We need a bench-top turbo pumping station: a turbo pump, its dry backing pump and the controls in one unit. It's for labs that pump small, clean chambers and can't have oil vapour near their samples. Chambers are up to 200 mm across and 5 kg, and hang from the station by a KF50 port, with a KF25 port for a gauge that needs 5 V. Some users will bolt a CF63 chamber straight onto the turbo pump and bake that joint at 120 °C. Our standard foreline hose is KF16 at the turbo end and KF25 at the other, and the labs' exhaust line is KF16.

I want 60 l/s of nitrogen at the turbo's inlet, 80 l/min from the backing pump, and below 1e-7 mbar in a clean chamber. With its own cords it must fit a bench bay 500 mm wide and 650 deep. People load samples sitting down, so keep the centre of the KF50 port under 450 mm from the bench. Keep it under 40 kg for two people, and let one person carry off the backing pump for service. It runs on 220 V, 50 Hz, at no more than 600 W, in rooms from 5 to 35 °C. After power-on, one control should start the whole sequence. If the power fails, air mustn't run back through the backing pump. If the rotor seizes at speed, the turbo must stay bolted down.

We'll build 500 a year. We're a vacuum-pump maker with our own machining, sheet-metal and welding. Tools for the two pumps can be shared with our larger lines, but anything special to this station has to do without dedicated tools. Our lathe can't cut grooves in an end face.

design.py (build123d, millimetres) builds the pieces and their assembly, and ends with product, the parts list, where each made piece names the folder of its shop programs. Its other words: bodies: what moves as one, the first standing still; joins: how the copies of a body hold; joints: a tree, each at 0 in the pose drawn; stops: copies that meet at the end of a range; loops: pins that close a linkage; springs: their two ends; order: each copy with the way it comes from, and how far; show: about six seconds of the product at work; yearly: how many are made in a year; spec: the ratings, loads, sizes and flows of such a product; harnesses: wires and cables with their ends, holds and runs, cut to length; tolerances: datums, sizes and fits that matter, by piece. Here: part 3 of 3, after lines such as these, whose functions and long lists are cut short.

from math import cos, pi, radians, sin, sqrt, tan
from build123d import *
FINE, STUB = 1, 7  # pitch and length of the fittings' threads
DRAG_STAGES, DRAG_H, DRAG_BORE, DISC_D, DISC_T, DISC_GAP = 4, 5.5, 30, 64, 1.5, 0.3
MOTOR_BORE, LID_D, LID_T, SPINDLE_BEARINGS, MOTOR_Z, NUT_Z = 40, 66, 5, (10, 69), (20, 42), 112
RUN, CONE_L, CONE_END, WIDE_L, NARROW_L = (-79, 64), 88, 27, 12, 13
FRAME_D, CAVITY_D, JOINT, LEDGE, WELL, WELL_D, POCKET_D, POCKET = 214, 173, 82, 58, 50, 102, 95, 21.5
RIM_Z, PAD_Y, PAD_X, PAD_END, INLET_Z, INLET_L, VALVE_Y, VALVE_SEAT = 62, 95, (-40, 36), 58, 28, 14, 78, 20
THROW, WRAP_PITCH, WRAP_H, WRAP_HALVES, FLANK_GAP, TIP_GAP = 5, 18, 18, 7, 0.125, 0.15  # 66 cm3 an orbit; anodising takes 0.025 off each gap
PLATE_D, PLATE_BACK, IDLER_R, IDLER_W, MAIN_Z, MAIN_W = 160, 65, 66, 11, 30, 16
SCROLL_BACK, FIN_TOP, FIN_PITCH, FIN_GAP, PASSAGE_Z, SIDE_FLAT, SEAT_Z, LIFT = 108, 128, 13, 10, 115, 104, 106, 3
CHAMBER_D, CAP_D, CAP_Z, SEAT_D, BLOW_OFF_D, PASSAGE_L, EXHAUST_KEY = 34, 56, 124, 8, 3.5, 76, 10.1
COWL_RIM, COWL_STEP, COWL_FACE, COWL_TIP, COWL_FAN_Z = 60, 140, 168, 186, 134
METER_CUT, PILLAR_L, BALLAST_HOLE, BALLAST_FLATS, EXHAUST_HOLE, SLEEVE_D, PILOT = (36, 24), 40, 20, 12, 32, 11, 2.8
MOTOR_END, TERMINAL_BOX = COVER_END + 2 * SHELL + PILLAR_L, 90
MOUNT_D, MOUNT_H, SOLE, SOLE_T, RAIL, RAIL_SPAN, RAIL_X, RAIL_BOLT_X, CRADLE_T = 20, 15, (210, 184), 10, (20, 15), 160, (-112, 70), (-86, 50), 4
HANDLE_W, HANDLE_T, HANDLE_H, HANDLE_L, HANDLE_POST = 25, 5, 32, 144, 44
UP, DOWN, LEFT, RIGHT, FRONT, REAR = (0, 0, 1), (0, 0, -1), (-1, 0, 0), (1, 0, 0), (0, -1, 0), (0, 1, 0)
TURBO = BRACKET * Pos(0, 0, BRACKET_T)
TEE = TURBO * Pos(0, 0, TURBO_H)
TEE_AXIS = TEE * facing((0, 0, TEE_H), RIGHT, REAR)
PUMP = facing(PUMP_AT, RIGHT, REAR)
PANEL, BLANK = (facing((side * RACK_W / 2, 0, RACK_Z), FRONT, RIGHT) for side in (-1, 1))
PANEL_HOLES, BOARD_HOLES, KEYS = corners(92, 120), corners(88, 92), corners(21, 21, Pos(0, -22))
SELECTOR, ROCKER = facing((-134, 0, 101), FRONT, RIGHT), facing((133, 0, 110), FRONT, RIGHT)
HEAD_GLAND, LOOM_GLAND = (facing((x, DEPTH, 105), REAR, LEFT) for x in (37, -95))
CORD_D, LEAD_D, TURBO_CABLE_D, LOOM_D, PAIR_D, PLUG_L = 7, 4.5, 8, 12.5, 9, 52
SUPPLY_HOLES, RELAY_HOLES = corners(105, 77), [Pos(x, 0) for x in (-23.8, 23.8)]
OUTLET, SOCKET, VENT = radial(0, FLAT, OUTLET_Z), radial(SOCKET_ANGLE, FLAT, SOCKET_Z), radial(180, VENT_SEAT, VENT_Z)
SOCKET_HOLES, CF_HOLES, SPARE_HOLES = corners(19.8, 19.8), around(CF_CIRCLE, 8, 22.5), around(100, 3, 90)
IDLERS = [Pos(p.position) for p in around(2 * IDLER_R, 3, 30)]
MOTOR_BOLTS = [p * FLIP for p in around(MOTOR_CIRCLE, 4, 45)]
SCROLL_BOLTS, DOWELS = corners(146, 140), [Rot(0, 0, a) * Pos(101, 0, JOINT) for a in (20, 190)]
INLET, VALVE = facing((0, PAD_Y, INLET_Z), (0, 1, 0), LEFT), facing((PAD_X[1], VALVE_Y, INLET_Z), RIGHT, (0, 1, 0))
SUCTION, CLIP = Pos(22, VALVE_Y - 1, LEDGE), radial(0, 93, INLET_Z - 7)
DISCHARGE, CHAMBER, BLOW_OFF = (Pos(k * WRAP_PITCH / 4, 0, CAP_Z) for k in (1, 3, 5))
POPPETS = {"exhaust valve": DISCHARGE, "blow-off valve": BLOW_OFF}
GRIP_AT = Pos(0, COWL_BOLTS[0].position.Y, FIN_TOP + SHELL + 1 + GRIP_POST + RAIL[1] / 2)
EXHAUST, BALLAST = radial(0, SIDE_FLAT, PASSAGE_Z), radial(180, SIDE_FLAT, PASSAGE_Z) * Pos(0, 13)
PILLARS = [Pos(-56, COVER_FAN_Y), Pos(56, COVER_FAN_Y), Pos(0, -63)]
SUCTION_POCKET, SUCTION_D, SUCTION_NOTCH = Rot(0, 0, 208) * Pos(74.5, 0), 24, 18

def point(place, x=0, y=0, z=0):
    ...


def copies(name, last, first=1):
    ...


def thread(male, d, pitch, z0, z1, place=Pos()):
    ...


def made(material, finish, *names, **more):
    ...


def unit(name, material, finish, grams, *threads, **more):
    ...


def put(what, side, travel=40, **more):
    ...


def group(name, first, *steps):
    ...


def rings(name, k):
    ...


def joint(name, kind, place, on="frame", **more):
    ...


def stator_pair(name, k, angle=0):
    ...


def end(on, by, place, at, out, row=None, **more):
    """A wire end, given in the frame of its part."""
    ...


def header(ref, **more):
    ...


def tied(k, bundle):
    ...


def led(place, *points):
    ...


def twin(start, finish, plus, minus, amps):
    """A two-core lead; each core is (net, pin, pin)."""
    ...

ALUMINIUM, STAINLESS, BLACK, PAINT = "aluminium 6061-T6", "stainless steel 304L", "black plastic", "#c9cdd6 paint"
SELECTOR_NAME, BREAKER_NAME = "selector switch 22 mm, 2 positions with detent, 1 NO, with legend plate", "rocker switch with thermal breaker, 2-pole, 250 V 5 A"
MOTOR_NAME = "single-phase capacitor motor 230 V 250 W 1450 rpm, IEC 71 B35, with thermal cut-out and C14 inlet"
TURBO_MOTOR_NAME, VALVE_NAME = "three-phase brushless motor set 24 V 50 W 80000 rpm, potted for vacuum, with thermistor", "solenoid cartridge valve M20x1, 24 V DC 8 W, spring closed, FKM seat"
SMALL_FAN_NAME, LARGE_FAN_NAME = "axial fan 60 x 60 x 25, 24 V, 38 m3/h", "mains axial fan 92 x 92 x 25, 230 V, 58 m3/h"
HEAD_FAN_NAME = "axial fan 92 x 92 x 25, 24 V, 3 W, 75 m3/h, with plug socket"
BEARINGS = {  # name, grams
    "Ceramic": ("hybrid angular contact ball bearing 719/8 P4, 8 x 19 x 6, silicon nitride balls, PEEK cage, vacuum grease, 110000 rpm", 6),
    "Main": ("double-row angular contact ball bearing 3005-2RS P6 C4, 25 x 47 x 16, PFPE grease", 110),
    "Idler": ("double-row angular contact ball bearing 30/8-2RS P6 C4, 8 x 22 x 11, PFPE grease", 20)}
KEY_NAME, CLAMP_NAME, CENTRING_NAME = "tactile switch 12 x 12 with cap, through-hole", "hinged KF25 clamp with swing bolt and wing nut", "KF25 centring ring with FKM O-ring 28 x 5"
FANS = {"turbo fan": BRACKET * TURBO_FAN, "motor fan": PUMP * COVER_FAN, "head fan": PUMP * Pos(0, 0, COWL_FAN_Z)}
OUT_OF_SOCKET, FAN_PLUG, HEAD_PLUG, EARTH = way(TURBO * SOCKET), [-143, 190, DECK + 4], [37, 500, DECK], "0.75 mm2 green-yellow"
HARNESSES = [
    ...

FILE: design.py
    {"name": "Pump head feed", "after": "@controller",  # 24 V; the controller opens the valve 15 s after the scroll has started
     "ends": {"board": header("J8", fitted_in_place=True),
              "plug": {"by": "JST PH 4", "at": HEAD_PLUG, "out": DOWN, "row": RIGHT, "mates": "Pump head leads.plug"}},
     "holds": {**{f"t{k}": tied(k, PAIR_D) for k in (10, 11, 12)}, "gland": {"by": "Cord gland-1", "at": point(HEAD_GLAND, z=6), "along": REAR}},
     "runs": [["board", 165, "t12", 120, "t11", 110, "t10", 135, "gland", 80, "plug"]],
     "cables": [twin("board", "plug", ("AUX", 1, 1), ("VALVE", 2, 2), 0.35), twin("board", "plug", ("AUX", 4, 3), ("FAN", 5, 4), 0.15)]},
    {"name": "Pump head leads", "after": "@controller",  # they leave with the pump
     "ends": {"plug": {"by": "JST PH 4", "at": HEAD_PLUG, "out": UP, "row": RIGHT, "mates": "Pump head feed.plug", "fitted_in_place": True},
              "valve": end("Isolation valve-1", "lead", PUMP * VALVE, (-11, 0, 40), UP, REAR, pitch=2),
              "fan": end("Head fan-1", "JST XH 2", PUMP, (32, -46, COWL_FAN_Z + 3), FRONT, RIGHT)},
     "holds": {"foot": {"by": "tape", "on": "Scroll motor-1", "at": point(PUMP, 82, -101.3, 7), "along": REAR},
               "clip": {"by": "Cable clip-1", "at": point(PUMP * CLIP, -7, 0, LEAD_D / 2 + 1), "along": UP}},
     "runs": [["plug", 125, [37, 465, 198], "foot"],
              ["foot", 135, *led(PUMP, (62, -92, 16), (75, -70, 26), (95, -35, INLET_Z)), "clip", 90, point(PUMP, 102, 50, INLET_Z), "valve"],
              ["foot", 200, *led(PUMP, (54, -100, 25), (50, -99, 60), (50, -99, 110), (46, -90, 133)), "fan"]],
     "cables": [twin("plug", "valve", ("AUX", 1, 1), ("VALVE", 2, 2), 0.35), twin("plug", "fan", ("AUX", 3, 1), ("FAN", 4, 2), 0.15)]},
]

product = {
    "name": "Bench turbo pumping station",
    "yearly": 500,
    "pieces": {
        **made("steel DC01", PAINT, "Tray", "Cover"),
        **made("mild steel S235", PAINT, "Link", "Doubler"),
        **made("steel DC01", "zinc steel", "Fan bracket"),
        **made("aluminium 5052-H32", PAINT, "Blank panel", "Sole plate"),
        **made("aluminium 5052-H32", "aluminium", "Controller panel"),
        **made("PET", "#5d6066 plastic", "Overlay"),
        **made("FR4", "green", "Controller board"),
        **made(ALUMINIUM, "aluminium", "Turbo body", threads=[thread(False, 16, FINE, 0, -STUB - 1.5, OUTLET)]),
        **made(STAINLESS, "stainless", "Envelope", threads=[thread(False, 5, 0.5, 0, -5, VENT)]),
        **made(ALUMINIUM, "aluminium", "Bottom cover", "Drag stator", "Drag sleeve", "Spacer ring", "Valve cap", "Grip post"),
        **made(STAINLESS, "stainless", "Spring cup"),
        **made("aluminium 7075-T6", "aluminium", "Rotor"),
        **made("aluminium 5052-H32", "aluminium", "Lower stator", "Upper stator"),
        **made("stainless steel 17-4PH", "stainless", "Turbo shaft"),
        **made(STAINLESS, "stainless", "Outlet nipple", threads=[thread(True, 16, FINE, -2, -STUB)]),
        **made(STAINLESS, "stainless", "Inlet nipple", threads=[thread(True, 24, FINE, -2, -STUB)]),
        **made(ALUMINIUM, "black anodised aluminium", "Exhaust nipple", threads=[thread(True, 16, FINE, -2, -STUB)]),
        **made("stainless steel 303", "stainless", "Vent screw", threads=[thread(True, 5, 0.5, -1.1, -5)]),
        **made(STAINLESS, "stainless", "Tee flange", "Tee neck", "Tee run", "Tee cone", "KF25 flange", "KF50 flange"),
        **made("aluminium A356", "nickel", "Frame", threads=[thread(False, 24, FINE, 0, -STUB - 1.5, INLET), thread(False, 20, FINE, 0, -STUB - 1.5, VALVE)]),
        **made(ALUMINIUM, "dark grey anodised aluminium", "Fixed scroll", threads=[thread(False, 16, FINE, 0, -STUB - 1.5, EXHAUST), thread(False, 8, FINE, 0, -STUB - 1.5, BALLAST)]),
        **made(ALUMINIUM, "dark grey anodised aluminium", "Orbiting scroll"),
        **made("PTFE", "grey plastic", "Tip seal", "Poppet"),  # the seals are a filled grade
        **made("foam", "black rubber", "Seal backing"),  # closed-cell FKM sponge
        **made("alloy steel 42CrMo4", "nickel", "Crankshaft", "Idler crank"),
        **made("structural steel S355", "nickel", "Front weight", "Rear weight", "Handle"),  # the handle is the cold-forming grade S355MC
        **made("steel C45", "blackened steel", "Drive hub"),
        **made("stainless steel 304", "stainless", "Valve spring"),
        **made("brass C360", "brass", "Ballast plug", threads=[thread(True, 8, FINE, -2, -STUB)]),
        **made("PC-ABS V0", "#a4a7ad plastic", "Cowling", "Motor cover"),
        **made("aluminium 6063-T6", "aluminium", "Rail", "Grip"),
        **{name: {"bought": size} for name, size in {
            "Clip screw": "ISO7045 M4x8", "Supply screw": "ISO7045 M3x6", "Board screw": "ISO7045 M3x6", "Turbo fan screw": "ISO7045 M3x12", "Guard screw": "ISO7045 M4x35",
            "Earth stud": "STUD M4x12", "Relay stud": "STUD M4x12", "Panel nut": "CLINCH M3", "Standoff": "STANDOFF M3x14", "Earth nut": "ISO4032 M4",
            "Foot nut": "ISO7040 M6", "Mount nut": "ISO7040 M6", "Relay nut": "ISO10511 M4", "Guard nut": "ISO10511 M4", "Turbo fan nut": "ISO10511 M3",
            "Turbo bolt": "ISO4762 M5x16", "Bottom screw": "ISO10642 M4x12", "Socket screw": "ISO4762 M3x8", "Envelope screw": "ISO4762 M4x40", "Hub screw": "ISO4026 M5x8",  # fitted with thread lock
            "Rail bolt": "ISO4017 M6x30", "Motor bolt": "ISO4017 M8x20", "Cap screw": "ISO10642 M3x10", "Handle screw": "ISO10642 M5x12",  # fitted with thread lock
            "Cover screw": "ISO10642 M5x12", "Cowling bolt": "ISO4762 M8x16", "Grip screw": "ISO4762 M8x100",  # with a nylon patch, as thread lock cracks the mouldings
            "Rail washer": "ISO7089 M6", "Dowel": "ISO2338 4x12", "Drive pin": "ISO2338 5x18", "Scroll bolt": "ISO4762 M5x35", "Cowling fan screw": "TAPPING 3.5x32"}.items()},
        **{name: {"bought": size, "material": "stainless steel 304", "finish": "stainless"} for name, size in {
            "Flange bolt": "ISO4017 M8x40", "Flange washer": "ISO7089 M8", "Rotor nut": "ISO4032 M6", "Idler screw": "ISO4762 M5x8", "Idler washer": "ISO7089 M5"}.items()},
        "Side screw": {"bought": "ISO7380 M4x8", "finish": "blackened steel"},
        "Panel screw": {"bought": "ISO7380 M3x8", "finish": "blackened steel"},
        **{f"{name} bearing {ring}": unit(sold, "bearing steel 100Cr6", "steel", grams * share) for name, (sold, grams) in BEARINGS.items() for ring, share in (("inner", 0.3), ("outer", 0.7))},
        **{f"Crank bearing {ring}": {"bought": "BEARING 6002"} for ring in ("inner", "outer")},  # sealed, with PFPE grease; its seat takes up the C4 play
        **{f"{name} O-ring": {"bought": f"ORING {size}", "material": "rubber FKM"} for name, size in {
            "Damping": "19x1.5", "Bottom": "37x2", "Envelope": "72x2", "Sleeve": "68x2", "Cap": "35x2",
            "Vent": "6x1.5", "Nipple": "17x2", "Socket": "15x2", "Main": "184x2.5", "Valve": "21x2", "Ballast": "9x1.5", "Inlet": "25x2"}.items()},
        "Foot": unit("rubber foot with stud 20 x 10, M6 x 15, 17 kg", "rubber", "black rubber", 9, thread(True, 6, 1, 0, 15)),
        "Earth washer": unit("spring lock washer M4, DIN 127 B, 4.1 x 7.6 x 0.9", "spring steel", "zinc steel", 0.2),
        "Power supply": unit("enclosed power supply 24 V 108 W, 4.5 A, 129 x 97 x 30", "aluminium", "aluminium", 340, *[thread(False, 3, 0.5, 0, 5, p) for p in SUPPLY_HOLES]),
        "Relay": unit("solid state relay 25 A, 24 to 380 V AC, control 3 to 32 V DC", "PBT-GF30", "white plastic", 100),
        "Mains inlet": unit("snap-in mains inlet C14 with 6.3 A fuse", "PA6", BLACK, 17),
        "Pump outlet": unit("snap-in appliance outlet IEC 60320 sheet F, 10 A", "PA6", BLACK, 12),
        "Outlet plug": unit("IEC C14 cord plug, 10 A", "PVC", BLACK, 30),
        "Cord gland": unit("cable gland M20 with a split insert for two cables", "PA6", "grey plastic", 12, thread(True, 20, 1.5, 0, -8)),
        "Loom gland": unit("cable gland M25 with a split insert for three cables", "PA6", "grey plastic", 18, thread(True, 25, 1.5, 0, -8)),
        "Loom gland nut": unit("gland lock nut M25x1.5", "PA6", "grey plastic", 4, thread(False, 25, 1.5, 0, 5)),
        "Gland nut": unit("gland lock nut M20x1.5", "PA6", "grey plastic", 3, thread(False, 20, 1.5, 0, 5)),
        "Tie mount": unit("self-adhesive tie mount 19 x 19", "PA6", "white plastic", 1),
        "Selector": unit(SELECTOR_NAME, "PA6", "dark grey plastic", 35, thread(True, 22, 1.5, -2, -16)),
        "Selector knob": unit(SELECTOR_NAME, "PA6", BLACK, 9),
        "Selector ring": unit("ring nut M22x1.5", "PA6", "grey plastic", 3, thread(False, 22, 1.5, 0, 5)),
        "Breaker": unit(BREAKER_NAME, "PA6", BLACK, 35),
        "Rocker": unit(BREAKER_NAME, "PA6", "white plastic", 3),
        "Display": unit("LCD module 1602, 16 x 2, 80 x 36, 5 V, with pin header", "glass", "#22262a plastic", 33),
        "Key switch": unit(KEY_NAME, "PA6", BLACK, 1),
        "Key": unit(KEY_NAME, "ABS", "grey plastic", 1),
        "Lamp": unit("LED 3 mm green on an 11 mm spacer", "PC", "green plastic", 0.3),
        "Grommet": unit("rubber grommet for 4.5 mm cable, hole 8", "rubber", "black rubber", 0.5),
        "Turbo fan": unit(SMALL_FAN_NAME, "PBT-GF30", BLACK, 38),
        "Turbo fan rotor": unit(SMALL_FAN_NAME, "PBT-GF30", BLACK, 26),
        "Scroll fan": unit(LARGE_FAN_NAME, "aluminium", "black paint", 200),
        "Scroll fan rotor": unit(LARGE_FAN_NAME, "PBT-GF30", BLACK, 80),
        "Head fan": unit(HEAD_FAN_NAME, "PBT-GF30", BLACK, 60),
        "Head fan rotor": unit(HEAD_FAN_NAME, "PBT-GF30", BLACK, 40),
        "Small guard": unit("wire finger guard 60 mm", "steel", "chrome", 9),
        "Large guard": unit("wire finger guard 92 mm", "steel", "chrome", 20),
        "Preload spring": unit("wave spring washer for bearing 626, 18.6 x 15.3 x 0.25, 25 N", "spring steel", "steel", 0.2, flexible=True),
        "Stack spring": unit("wave spring washer 74.7 x 71.3 x 0.6, stainless, 150 N at 2.3", "stainless spring steel 301", "stainless", 2, flexible=True),
        "Turbo motor stator": unit(TURBO_MOTOR_NAME, "electrical steel", "steel", 150),
        "Turbo motor core": unit(TURBO_MOTOR_NAME, "electrical steel", "steel", 35),
        "Socket": unit("hermetic circular socket, 5 pins 5 A, square flange 26", "stainless steel 304", "nickel", 25),
        "Turbo plug": unit("circular bayonet cable plug, 5 pins 5 A", "brass", "nickel", 35),
        "Plug boot": unit("circular bayonet cable plug, 5 pins 5 A", "PA6", BLACK, 6),
        "Copper gasket": unit("CF copper gasket CF63", "copper", "copper", 40),
        "Dust cap": unit("flange dust cap KF50", "LDPE", "clear", 7, flexible=True),
        "Rubber mount": unit("rubber buffer mount 20 x 15 M6, two studs 18 mm", "rubber", "black rubber", 21,
                             thread(True, 6, 1, 0, -18), thread(True, 6, 1, MOUNT_H, MOUNT_H + 18)),
        "Scroll motor": unit(MOTOR_NAME, "steel", "grey paint", 7500, *[thread(False, 5, 0.8, MOTOR_END, MOTOR_END + 10, p) for p in PILLARS]),
        "Motor shaft": unit(MOTOR_NAME, "steel", "steel", 90),
        "Shaft seal": unit("rotary shaft seal 25 x 40 x 7, FKM with PTFE lip", "rubber FKM", "black rubber", 12),
        "Circlip": unit("bore circlip DIN 472 47 x 1.75, groove 49.5 x 1.85", "spring steel", "steel", 7, flexible=True),
        "Shaft circlip": unit("shaft circlip DIN 471 25 x 1.2, groove 23.9 x 1.3", "spring steel", "steel", 2, flexible=True),
        "Idler shim": unit("shim ring 8 x 12 x 0.5, steel", "steel", "steel", 0.3),  # picked from 0.3 to 0.7 at assembly
        "Idler plug": unit("screw plug M12x1.5 with captive FKM seal, DIN 3852-11, hexagon socket 6", "stainless steel 304", "stainless", 15, thread(True, 12, 1.5, 0, -12)),
        "Drive bush": unit("rubber coupling bush 5 x 12 x 10, NBR 60 Shore A", "rubber NBR", "black rubber", 1),
        "Cable clip": unit("P-clip for 4.5 mm cable, hole 4.5", "PA6", BLACK, 1),
        "Isolation valve": unit(VALVE_NAME, "stainless steel 430", "zinc steel", 170, thread(True, 20, FINE, 0, -STUB)),
        "Valve plunger": unit(VALVE_NAME, "stainless steel 430", "stainless", 14),
        "Centring ring": unit(CENTRING_NAME, "stainless steel 304", "stainless", 8),
        "Centring seal": unit(CENTRING_NAME, "rubber FKM", "black rubber", 4),
        "Inlet blank": unit("KF blank flange KF25, stainless", "stainless steel 304", "stainless", 42),
        "Clamp half": unit(CLAMP_NAME, "aluminium", "aluminium", 26),
        "Clamp bolt": unit(CLAMP_NAME, "steel", "nickel", 14),
        "Cowling sleeve": unit("flanged compression limiter sleeve for M8, 11 x 3", "steel", "zinc steel", 1),
        "Pillar": unit("hexagon standoff M5 x 40, male and female", "steel", "zinc steel", 16, thread(True, 5, 0.8, 0, 8), thread(False, 5, 0.8, -PILLAR_L, 12 - PILLAR_L)),
        "Hour meter": unit("hour meter 230 V 1 W, snap-in 36 x 24", "PC", BLACK, 30),
        "Cord plug": unit("IEC C13 cord plug, 10 A", "PVC", BLACK, 30),
        "Accessory plug": unit("moulded USB-A cable socket, 5 V 0.5 A", "PVC", "#b0a070 plastic", 8),
    },
    "bodies": {
        "frame": ["Tray-1"],
        "turbo": ["Rotor-1", "Turbo shaft-1", "Turbo motor core-1", "Rotor nut-1", *copies("Ceramic bearing inner", 2)],
        "crank": ["Crankshaft-1", "Motor shaft-1", "Front weight-1", "Rear weight-1", "Shaft circlip-1", "Crank bearing inner-1", "Main bearing inner-1",
                  "Drive hub-1", "Hub screw-1", *copies("Drive bush", 3), *copies("Drive pin", 3)],
        "orbit": ["Orbiting scroll-1", "Tip seal-2", "Seal backing-2", "Crank bearing outer-1", *copies("Idler bearing outer", 6, 4)],
        **{f"idler {k}": [*[f"Idler {part}-{k}" for part in ("crank", "shim", "washer", "screw", "bearing inner")], f"Idler bearing inner-{k + 3}"] for k in (1, 2, 3)},
        "turbo fan": ["Turbo fan rotor-1"], "motor fan": ["Scroll fan rotor-1"], "head fan": ["Head fan rotor-1"],
        "selector": ["Selector knob-1"], "rocker": ["Rocker-1"], **{f"key {k}": [f"Key-{k}"] for k in (1, 2, 3, 4)},
        "exhaust valve": ["Poppet-1"], "blow-off valve": ["Poppet-2"], "isolation valve": ["Valve plunger-1"], "vent": ["Vent screw-1"], "ballast": ["Ballast plug-1"],
    },
    "joins": [
        *[[plate, "Cover-1", "weld"] for plate in ("Doubler-1", *copies("Link", 4))],  # spot welds
        *[[a + "-1", b + "-1", "weld"] for a, b in (("Tee neck", "Tee run"), ("Tee neck", "Tee flange"), ("Tee cone", "Tee run"),
                                                    ("KF25 flange", "Tee cone"), ("KF50 flange", "Tee run"))],  # TIG: butt seams right through, the neck from inside its flange
        *[[part, "Tray-1", "press"] for part in (*copies("Earth stud", 4), *copies("Relay stud", 2), *copies("Panel nut", 8)[::2])],  # self-clinching
        *[[part, "Cover-1", "press"] for part in copies("Panel nut", 8)[1::2]], ["Earth stud-5", "Doubler-1", "press"], ["Pump outlet-1", "Tray-1", "snap"],
        ["Mains inlet-1", "Tray-1", "snap"], ["Breaker-1", "Cover-1", "snap"], ["Hour meter-1", "Motor cover-1", "snap"], ["Dust cap-1", "KF50 flange-1", "snap"],
        *[[mount, on, "glue"] for mount, on in zip(copies("Tie mount", 12), 6 * ["Tray-1"] + 2 * ["Cover-1", "Cover-1", "Doubler-1"])],
        ["Overlay-1", "Controller panel-1", "glue"], *[[post, "Controller panel-1", "press"] for post in copies("Standoff", 4)],
        *[[part, "Controller board-1", "solder"] for part in ("Display-1", "Lamp-1", *copies("Key switch", 4))],
        ["Turbo motor stator-1", "Turbo body-1", "press"],  # shrunk in
        *[[f"Ceramic bearing outer-{k}", f"Damping O-ring-{k}", "press"] for k in (1, 2)],
        *[[part, "Turbo shaft-1", "press"] for part in ("Rotor-1", "Turbo motor core-1", *copies("Ceramic bearing inner", 2))],  # the rotor is drawn on warm, then trim balanced
        ["Turbo plug-1", "Socket-1", "press"], ["Cord plug-1", "Scroll motor-1", "press"], ["Outlet plug-1", "Pump outlet-1", "press"],  # they come off by hand: a bayonet, and the grip of contacts
        *[[part, "Frame-1", "press"] for part in ("Shaft seal-1", *copies("Dowel", 2), "Main bearing outer-1", *copies("Idler bearing outer", 3))],
        *[[part, "Crankshaft-1", "press"] for part in ("Front weight-1", "Rear weight-1", "Main bearing inner-1")],
        *[[f"Drive {part}-{k}", seat, "press"] for part, seat in (("pin", "Rear weight-1"), ("bush", "Drive hub-1")) for k in (1, 2, 3)],
        *[[part, "Orbiting scroll-1", "press"] for part in ("Seal backing-2", "Crank bearing outer-1", *copies("Idler bearing outer", 6, 4))],
        *[[f"Idler bearing inner-{k + 3}", f"Idler crank-{k}", "press"] for k in (1, 2, 3)],
        ["Seal backing-1", "Fixed scroll-1", "press"], *[[half, "Inlet nipple-1", "clamp"] for half in copies("Clamp half", 2)],
    ],
    "joints": [
        joint("turbo", "hinge", TURBO * Pos(0, 0, MOTOR_Z[1])),
        joint("crank", "hinge", PUMP * Pos(0, 0, MAIN_Z + MAIN_W / 2)),
        joint("orbit", "hinge", PUMP * Pos(THROW, 0, PLATE_BACK), "crank"),
        *[joint(f"idler {k + 1}", "hinge", PUMP * p * Pos(0, 0, LEDGE)) for k, p in enumerate(IDLERS)],
        *[joint(name, "hinge", place) for name, place in FANS.items()],
        joint("selector", "hinge", SELECTOR, range=[0, 60], holds_by=["Selector-1", "Selector knob-1"]),
        joint("rocker", "hinge", ROCKER * Rot(0, -90, 0), range=[0, 24], holds_by=["Breaker-1", "Rocker-1"]),
        *[joint(f"key {k + 1}", "slide", PANEL * p, range=[-0.3, 0]) for k, p in enumerate(KEYS)],
        *[joint(name, "slide", PUMP * p, range=[0, LIFT]) for name, p in POPPETS.items()],
        joint("isolation valve", "slide", PUMP * VALVE, range=[0, 6]),
        joint("vent", "screw", TURBO * VENT, range=[0, 3600], pitch=0.5, comes_out=True),
        joint("ballast", "screw", PUMP * BALLAST, range=[0, 360 * STUB / FINE], pitch=FINE, comes_out=True),
    ],
    "stops": [
        *[{"joint": name, "at": at, "between": [f"Poppet-{k + 1}", stop]} for k, name in enumerate(POPPETS) for at, stop in ((0, "Fixed scroll-1"), (LIFT, "Valve cap-1"))],
        {"joint": "isolation valve", "at": 0, "between": ["Valve plunger-1", "Frame-1"]},
        {"joint": "isolation valve", "at": 6, "between": ["Valve plunger-1", "Isolation valve-1"]},
        {"joint": "vent", "at": 0, "between": ["Vent screw-1", "Envelope-1"]},
        {"joint": "ballast", "at": 0, "between": ["Ballast plug-1", "Fixed scroll-1"]},
    ],
    "loops": [{"between": ["orbit", f"idler {k + 1}"], "at": point(PUMP * p, THROW, 0, PLATE_BACK + IDLER_W / 2), "axis": RIGHT} for k, p in enumerate(IDLERS)],
    "springs": [{"copy": f"Valve spring-{k + 1}", "from": ["frame", point(PUMP * p)], "to": [name, point(PUMP * p, z=SEAT_Z + 3 - CAP_Z)]} for k, (name, p) in enumerate(POPPETS.items())],
    "order": [
        group("tee", "Tee run-1", put("Tee neck-1", DOWN), put("Tee cone-1", LEFT), put("KF25 flange-1", LEFT), put("KF50 flange-1", RIGHT), put("Tee flange-1", DOWN)),
        group("spindle", "Turbo shaft-1", put("Turbo motor core-1", DOWN), put(rings("Ceramic", 1), DOWN), put(rings("Ceramic", 2), UP, 60)),
        group("lid", "Bottom cover-1", put("Bottom O-ring-1", UP), put("Preload spring-1", UP), put("Spring cup-1", UP), put("Damping O-ring-1", UP)),
        group("turbo pump", "Turbo body-1", put("Damping O-ring-2", DOWN, 80), put("Turbo motor stator-1", DOWN, 50),
              *[put(part, OUT_OF_SOCKET) for part in ("Socket O-ring-1", "Socket-1", copies("Socket screw", 4))],
              put("@spindle", DOWN, 130), put("Rotor-1", UP, 60), put("Rotor nut-1", UP), put("@lid", DOWN), put(copies("Bottom screw", 4), DOWN),
              put("Envelope O-ring-1", UP, 80), put("Sleeve O-ring-1", UP, 80),
              *[step for k in range(DRAG_STAGES) for step in stator_pair("Drag stator", k, 90 * k)], put("Drag sleeve-1", UP, 80),
              *[step for k in range(4) for step in (put(f"Spacer ring-{k + 1}", UP, 50), *stator_pair("Upper stator" if k > 1 else "Lower stator", k % 2))],
              put("Spacer ring-5", UP), put("Stack spring-1", UP), put("Envelope-1", UP, 80), put(copies("Envelope screw", 6), DOWN, 80),
              put("Vent O-ring-1", LEFT), put("Vent screw-1", LEFT), put("Nipple O-ring-1", RIGHT), put("Outlet nipple-1", RIGHT)),
        group("guarded fan", "Small guard-2", put(["Turbo fan-1", "Turbo fan rotor-1"], LEFT),
              put(copies("Turbo fan nut", 6, 5), REAR), put(copies("Turbo fan nut", 8, 7), FRONT), put(copies("Turbo fan screw", 8, 5), RIGHT)),
        group("cooler", "Fan bracket-1", put("@guarded fan", UP, 70), put("Grommet-1", REAR), put("Small guard-1", LEFT),
              put(copies("Turbo fan nut", 2), REAR), put(copies("Turbo fan nut", 4, 3), FRONT), put(copies("Turbo fan screw", 4), LEFT)),
        *[group(f"idler {k}", f"Idler crank-{k}", put(rings("Idler", k + 3), RIGHT)) for k in (1, 2, 3)],
        group("orbiter", "Orbiting scroll-1", put(rings("Crank", 1), LEFT), *[put(f"@idler {k}", LEFT) for k in (1, 2, 3)], put(copies("Idler shim", 3), LEFT),
              put("Seal backing-2", RIGHT), put("Tip seal-2", RIGHT)),  # it goes into the frame by hand, and comes out again for other shims
        group("housing", "Fixed scroll-1", put("Seal backing-1", LEFT), put("Tip seal-1", LEFT),
              *[put(part, RIGHT) for part in (copies("Poppet", 2), copies("Valve spring", 2), "Cap O-ring-1", "Valve cap-1", copies("Cap screw", 4))],
              put("Ballast O-ring-1", FRONT), put("Nipple O-ring-2", REAR)),
        group("hub", "Drive hub-1", put(copies("Drive bush", 3), RIGHT)),
        {"group": "drive", "steps": [{"put": ["Scroll motor-1", "Motor shaft-1"]}, put("@hub", RIGHT), put("Hub screw-1", REAR, 90)]},
        group("cowling", "Cowling-1", put(["Head fan-1", "Head fan rotor-1"], LEFT, 110), put(copies("Cowling fan screw", 4), LEFT, 110)),
        group("motor cover", "Motor cover-1", put("Hour meter-1", LEFT), put(["Scroll fan-1", "Scroll fan rotor-1"], RIGHT, 200), put("Large guard-1", LEFT),
              put(copies("Guard screw", 4), LEFT), put(copies("Guard nut", 4), RIGHT, 180)),
        group("rear weight", "Rear weight-1", put(copies("Drive pin", 3), LEFT)),
        group("scroll pump", "Frame-1",
              *[put(part, RIGHT, 90) for part in (rings("Main", 1), *[rings("Idler", k) for k in (1, 2, 3)], "Circlip-1", "Crankshaft-1", "Front weight-1")],
              *[put(part, LEFT) for part in ("Shaft circlip-1", "Shaft seal-1", "@rear weight")],  # a jig sets both weights to the crank pin
              put("@orbiter", RIGHT, 60), *[put(copies(f"Idler {part}", 3), LEFT, 60) for part in ("washer", "screw", "plug")],
              *[put(part, RIGHT, 60) for part in (copies("Dowel", 2), "Main O-ring-1", "@housing", copies("Scroll bolt", 4))],
              put("Valve O-ring-1", REAR, 80), put(["Isolation valve-1", "Valve plunger-1"], REAR, 100),
              put("Inlet O-ring-1", UP), put("Inlet nipple-1", UP), put("Handle-1", LEFT, 60), put(copies("Handle screw", 2), UP), put("@drive", LEFT, 50),
              *[{"put": [f"Motor bolt-{k + 1}"], "path": [[-21, 0, 0], [0, 2 * round(p.position.X), 0]]} for k, p in enumerate(MOTOR_BOLTS)], put(copies("Pillar", 3), LEFT)),
        group("controller", "Controller panel-1", put(copies("Standoff", 4), FRONT), put("Overlay-1", FRONT),
              group("board", "Controller board-1", put("Display-1", FRONT), put("Lamp-1", FRONT), *[put([f"Key switch-{k}", f"Key-{k}"], FRONT) for k in (1, 2, 3, 4)]),
              put("@board", REAR), put(copies("Board screw", 4), REAR)),
        group("doubler", "Doubler-1", put("Earth stud-5", UP)),

        group("deck", "Cover-1", put("@doubler", DOWN, 80), put(copies("Link", 4), DOWN, 80), put(copies("Panel nut", 8)[1::2], REAR),
              put(["Cord gland-1", "Loom gland-1"], REAR), put(["Gland nut-1", "Loom gland nut-1"], FRONT), put(copies("Tie mount", 12, 7), DOWN, 80),
              put(["Selector-1", "Selector knob-1"], FRONT, 60), put("Selector ring-1", REAR, 50), put(["Breaker-1", "Rocker-1"], FRONT, 50),
              put(copies("Rubber mount", 4), UP), put(copies("Mount nut", 4), DOWN, 80),
              *[put(part, UP) for part in ("Sole plate-1", copies("Mount nut", 8, 5), copies("Rail", 2), "@scroll pump")],
              {"put": copies("Rail washer", 4)[::2], "from": FRONT, "travel": 60}, {"put": copies("Rail washer", 4)[1::2], "from": REAR, "travel": 60},
              *[{"put": copies("Rail bolt", 4)[k::2], "path": [[0, 0, 32], [0, side * 80, 0]]} for k, side in enumerate((-1, 1))],
              put("Cord plug-1", LEFT), put("@motor cover", LEFT, 210), put(copies("Cover screw", 3), LEFT),
              put("@cooler", UP), put("@turbo pump", UP, 80), put(copies("Turbo bolt", 4), DOWN, 90),
              put("@controller", FRONT), put(["Panel screw-2", "Panel screw-4"], FRONT), put("Cable clip-1", REAR), put("Clip screw-1", REAR),
              put("@cowling", RIGHT, 90), put(copies("Cowling sleeve", 3), RIGHT, 70), put("Cowling bolt-1", RIGHT, 70),
              put(copies("Grip post", 2), RIGHT, 70), put("Grip-1", RIGHT), put(copies("Grip screw", 2), RIGHT, 120),
              put("Exhaust nipple-1", REAR), put("Ballast plug-1", FRONT), put(["Centring ring-1", "Centring seal-1"], UP), put("Inlet blank-1", UP),
              *[{"put": [f"Clamp half-{k}"], "path": [[side * 12.5, 0, 0], [0, 0, 40]]} for k, side in ((2, -1), (1, 1))], put("Clamp bolt-1", FRONT),
              put(["Turbo plug-1", "Plug boot-1"], OUT_OF_SOCKET), put("Accessory plug-1", LEFT, 70)),
        {"put": ["Tray-1"]}, put([*copies("Earth stud", 4), *copies("Relay stud", 2)], DOWN), put(copies("Panel nut", 8)[::2], REAR),
        put(copies("Foot", 4), DOWN), put(copies("Foot nut", 4), UP, 80), put(["Mains inlet-1", "Pump outlet-1"], REAR),
        put("Power supply-1", UP, 80), put(copies("Supply screw", 4), DOWN), put("Relay-1", UP, 80), put(copies("Relay nut", 2), UP, 80),
        *[put(part, UP, 80) for part in (copies("Tie mount", 6), copies("Earth washer", 3), copies("Earth nut", 3), "@deck")],
        *[{"put": [f"Earth {part}-{k}"], "path": [[0, 0, lift], [0, -80, 0]]} for k, lift in ((4, 25), (5, -25)) for part in ("washer", "nut")],
        put(copies("Side screw", 2), LEFT), put(copies("Side screw", 4, 3), RIGHT), put("Outlet plug-1", REAR),
        put("Blank panel-1", FRONT), put(["Panel screw-1", "Panel screw-3", *copies("Panel screw", 8, 5)], FRONT),
        *[put(part, UP, 50) for part in ("Copper gasket-1", "@tee")],
        *[{"put": [f"Flange {part}-{k + 1}"], "path": [[0, 0, lift], [0, 70 if k < 4 else -70, 0]]} for k, p in enumerate(CF_HOLES) for part, lift in (("washer", 8), ("bolt", 41))],
        put("Dust cap-1", RIGHT),
    ],
    "harnesses": HARNESSES,
    "tolerances": {name: {"features": [{"at": point(p, z=z), "size": "H7", "position": 0.03} for p in DOWELS]} for name, z in (("Frame", -4), ("Fixed scroll", 4))},
    "show": [
        {"move": {"selector": 60}, "seconds": 0.5}, {"move": {"rocker": 24}, "seconds": 0.4}, {"light": True, "seconds": 0.3},
        {"move": {"selector": 0}, "seconds": 0.5}, {"move": {"crank": -360, **{name: LIFT for name in POPPETS}}, "seconds": 1.2, "steady": True},
        {"move": {"crank": -450, "isolation valve": 6}, "seconds": 0.3, "steady": True},
        {"move": {"turbo": 3600, "crank": -1440, "blow-off valve": 0, **{name: 1800 for name in FANS}}, "seconds": 3.3, "steady": True},
    ],
    "spec": {
        "mates": [["KF50 flange-1", "KF50 flange"], ["KF25 flange-1", "KF25 flange"], ["Outlet nipple-1", "KF16 flange"], ["Inlet nipple-1", "KF25 flange"],
                  ["Exhaust nipple-1", "KF16 flange"], ["Envelope-1", "CF63 flange", point(TEE), UP], ["Tee flange-1", "CF63 flange", point(TEE), DOWN]],
        "vacuum": ["Tee run-1", "Tee neck-1", "Tee cone-1", "Envelope-1", "Turbo body-1", "Frame-1", "Fixed scroll-1"],
        "mbar": 5e-9, "bake_c": 120,  # at the CF flange, with the foreline hose on; the tee's KF seals allow about 1e-8 mbar
        "range_c": [5, 35], "rpm": 80000, "volts": 220, "watts": 450, "grams": 34500,
        "loads": [{"on": "Handle-1", "newtons": 192, "way": UP, "at": point(PUMP * INLET, 0, -90, HANDLE_H - HANDLE_T)},  # the scroll pump's weight, on either hand
                  {"on": "Grip-1", "newtons": 192, "way": UP, "at": point(PUMP * GRIP_AT, 0, -RAIL[0] / 2)}],
        "flows": [{"of": "air", "bar": 1, "in": point(TEE_AXIS, z=RUN[0] - CONE_L), "out": point(TURBO * OUTLET, z=8)},
                  {"of": "air", "bar": 1, "in": point(PUMP * INLET, z=5), "out": point(PUMP * SUCTION_POCKET, 5, 0, JOINT + WRAP_H / 2),
                   "open": {"isolation valve": 6}, "shut": {"isolation valve": 0}},  # from there the scrolls carry it in closed pockets
                  {"of": "air", "bar": 1, "in": point(PUMP * DISCHARGE, z=SEAT_Z - 3 - CAP_Z), "out": point(PUMP * EXHAUST, z=18),
                   "open": {"exhaust valve": LIFT}, "shut": {"exhaust valve": 0}}],
    },
}
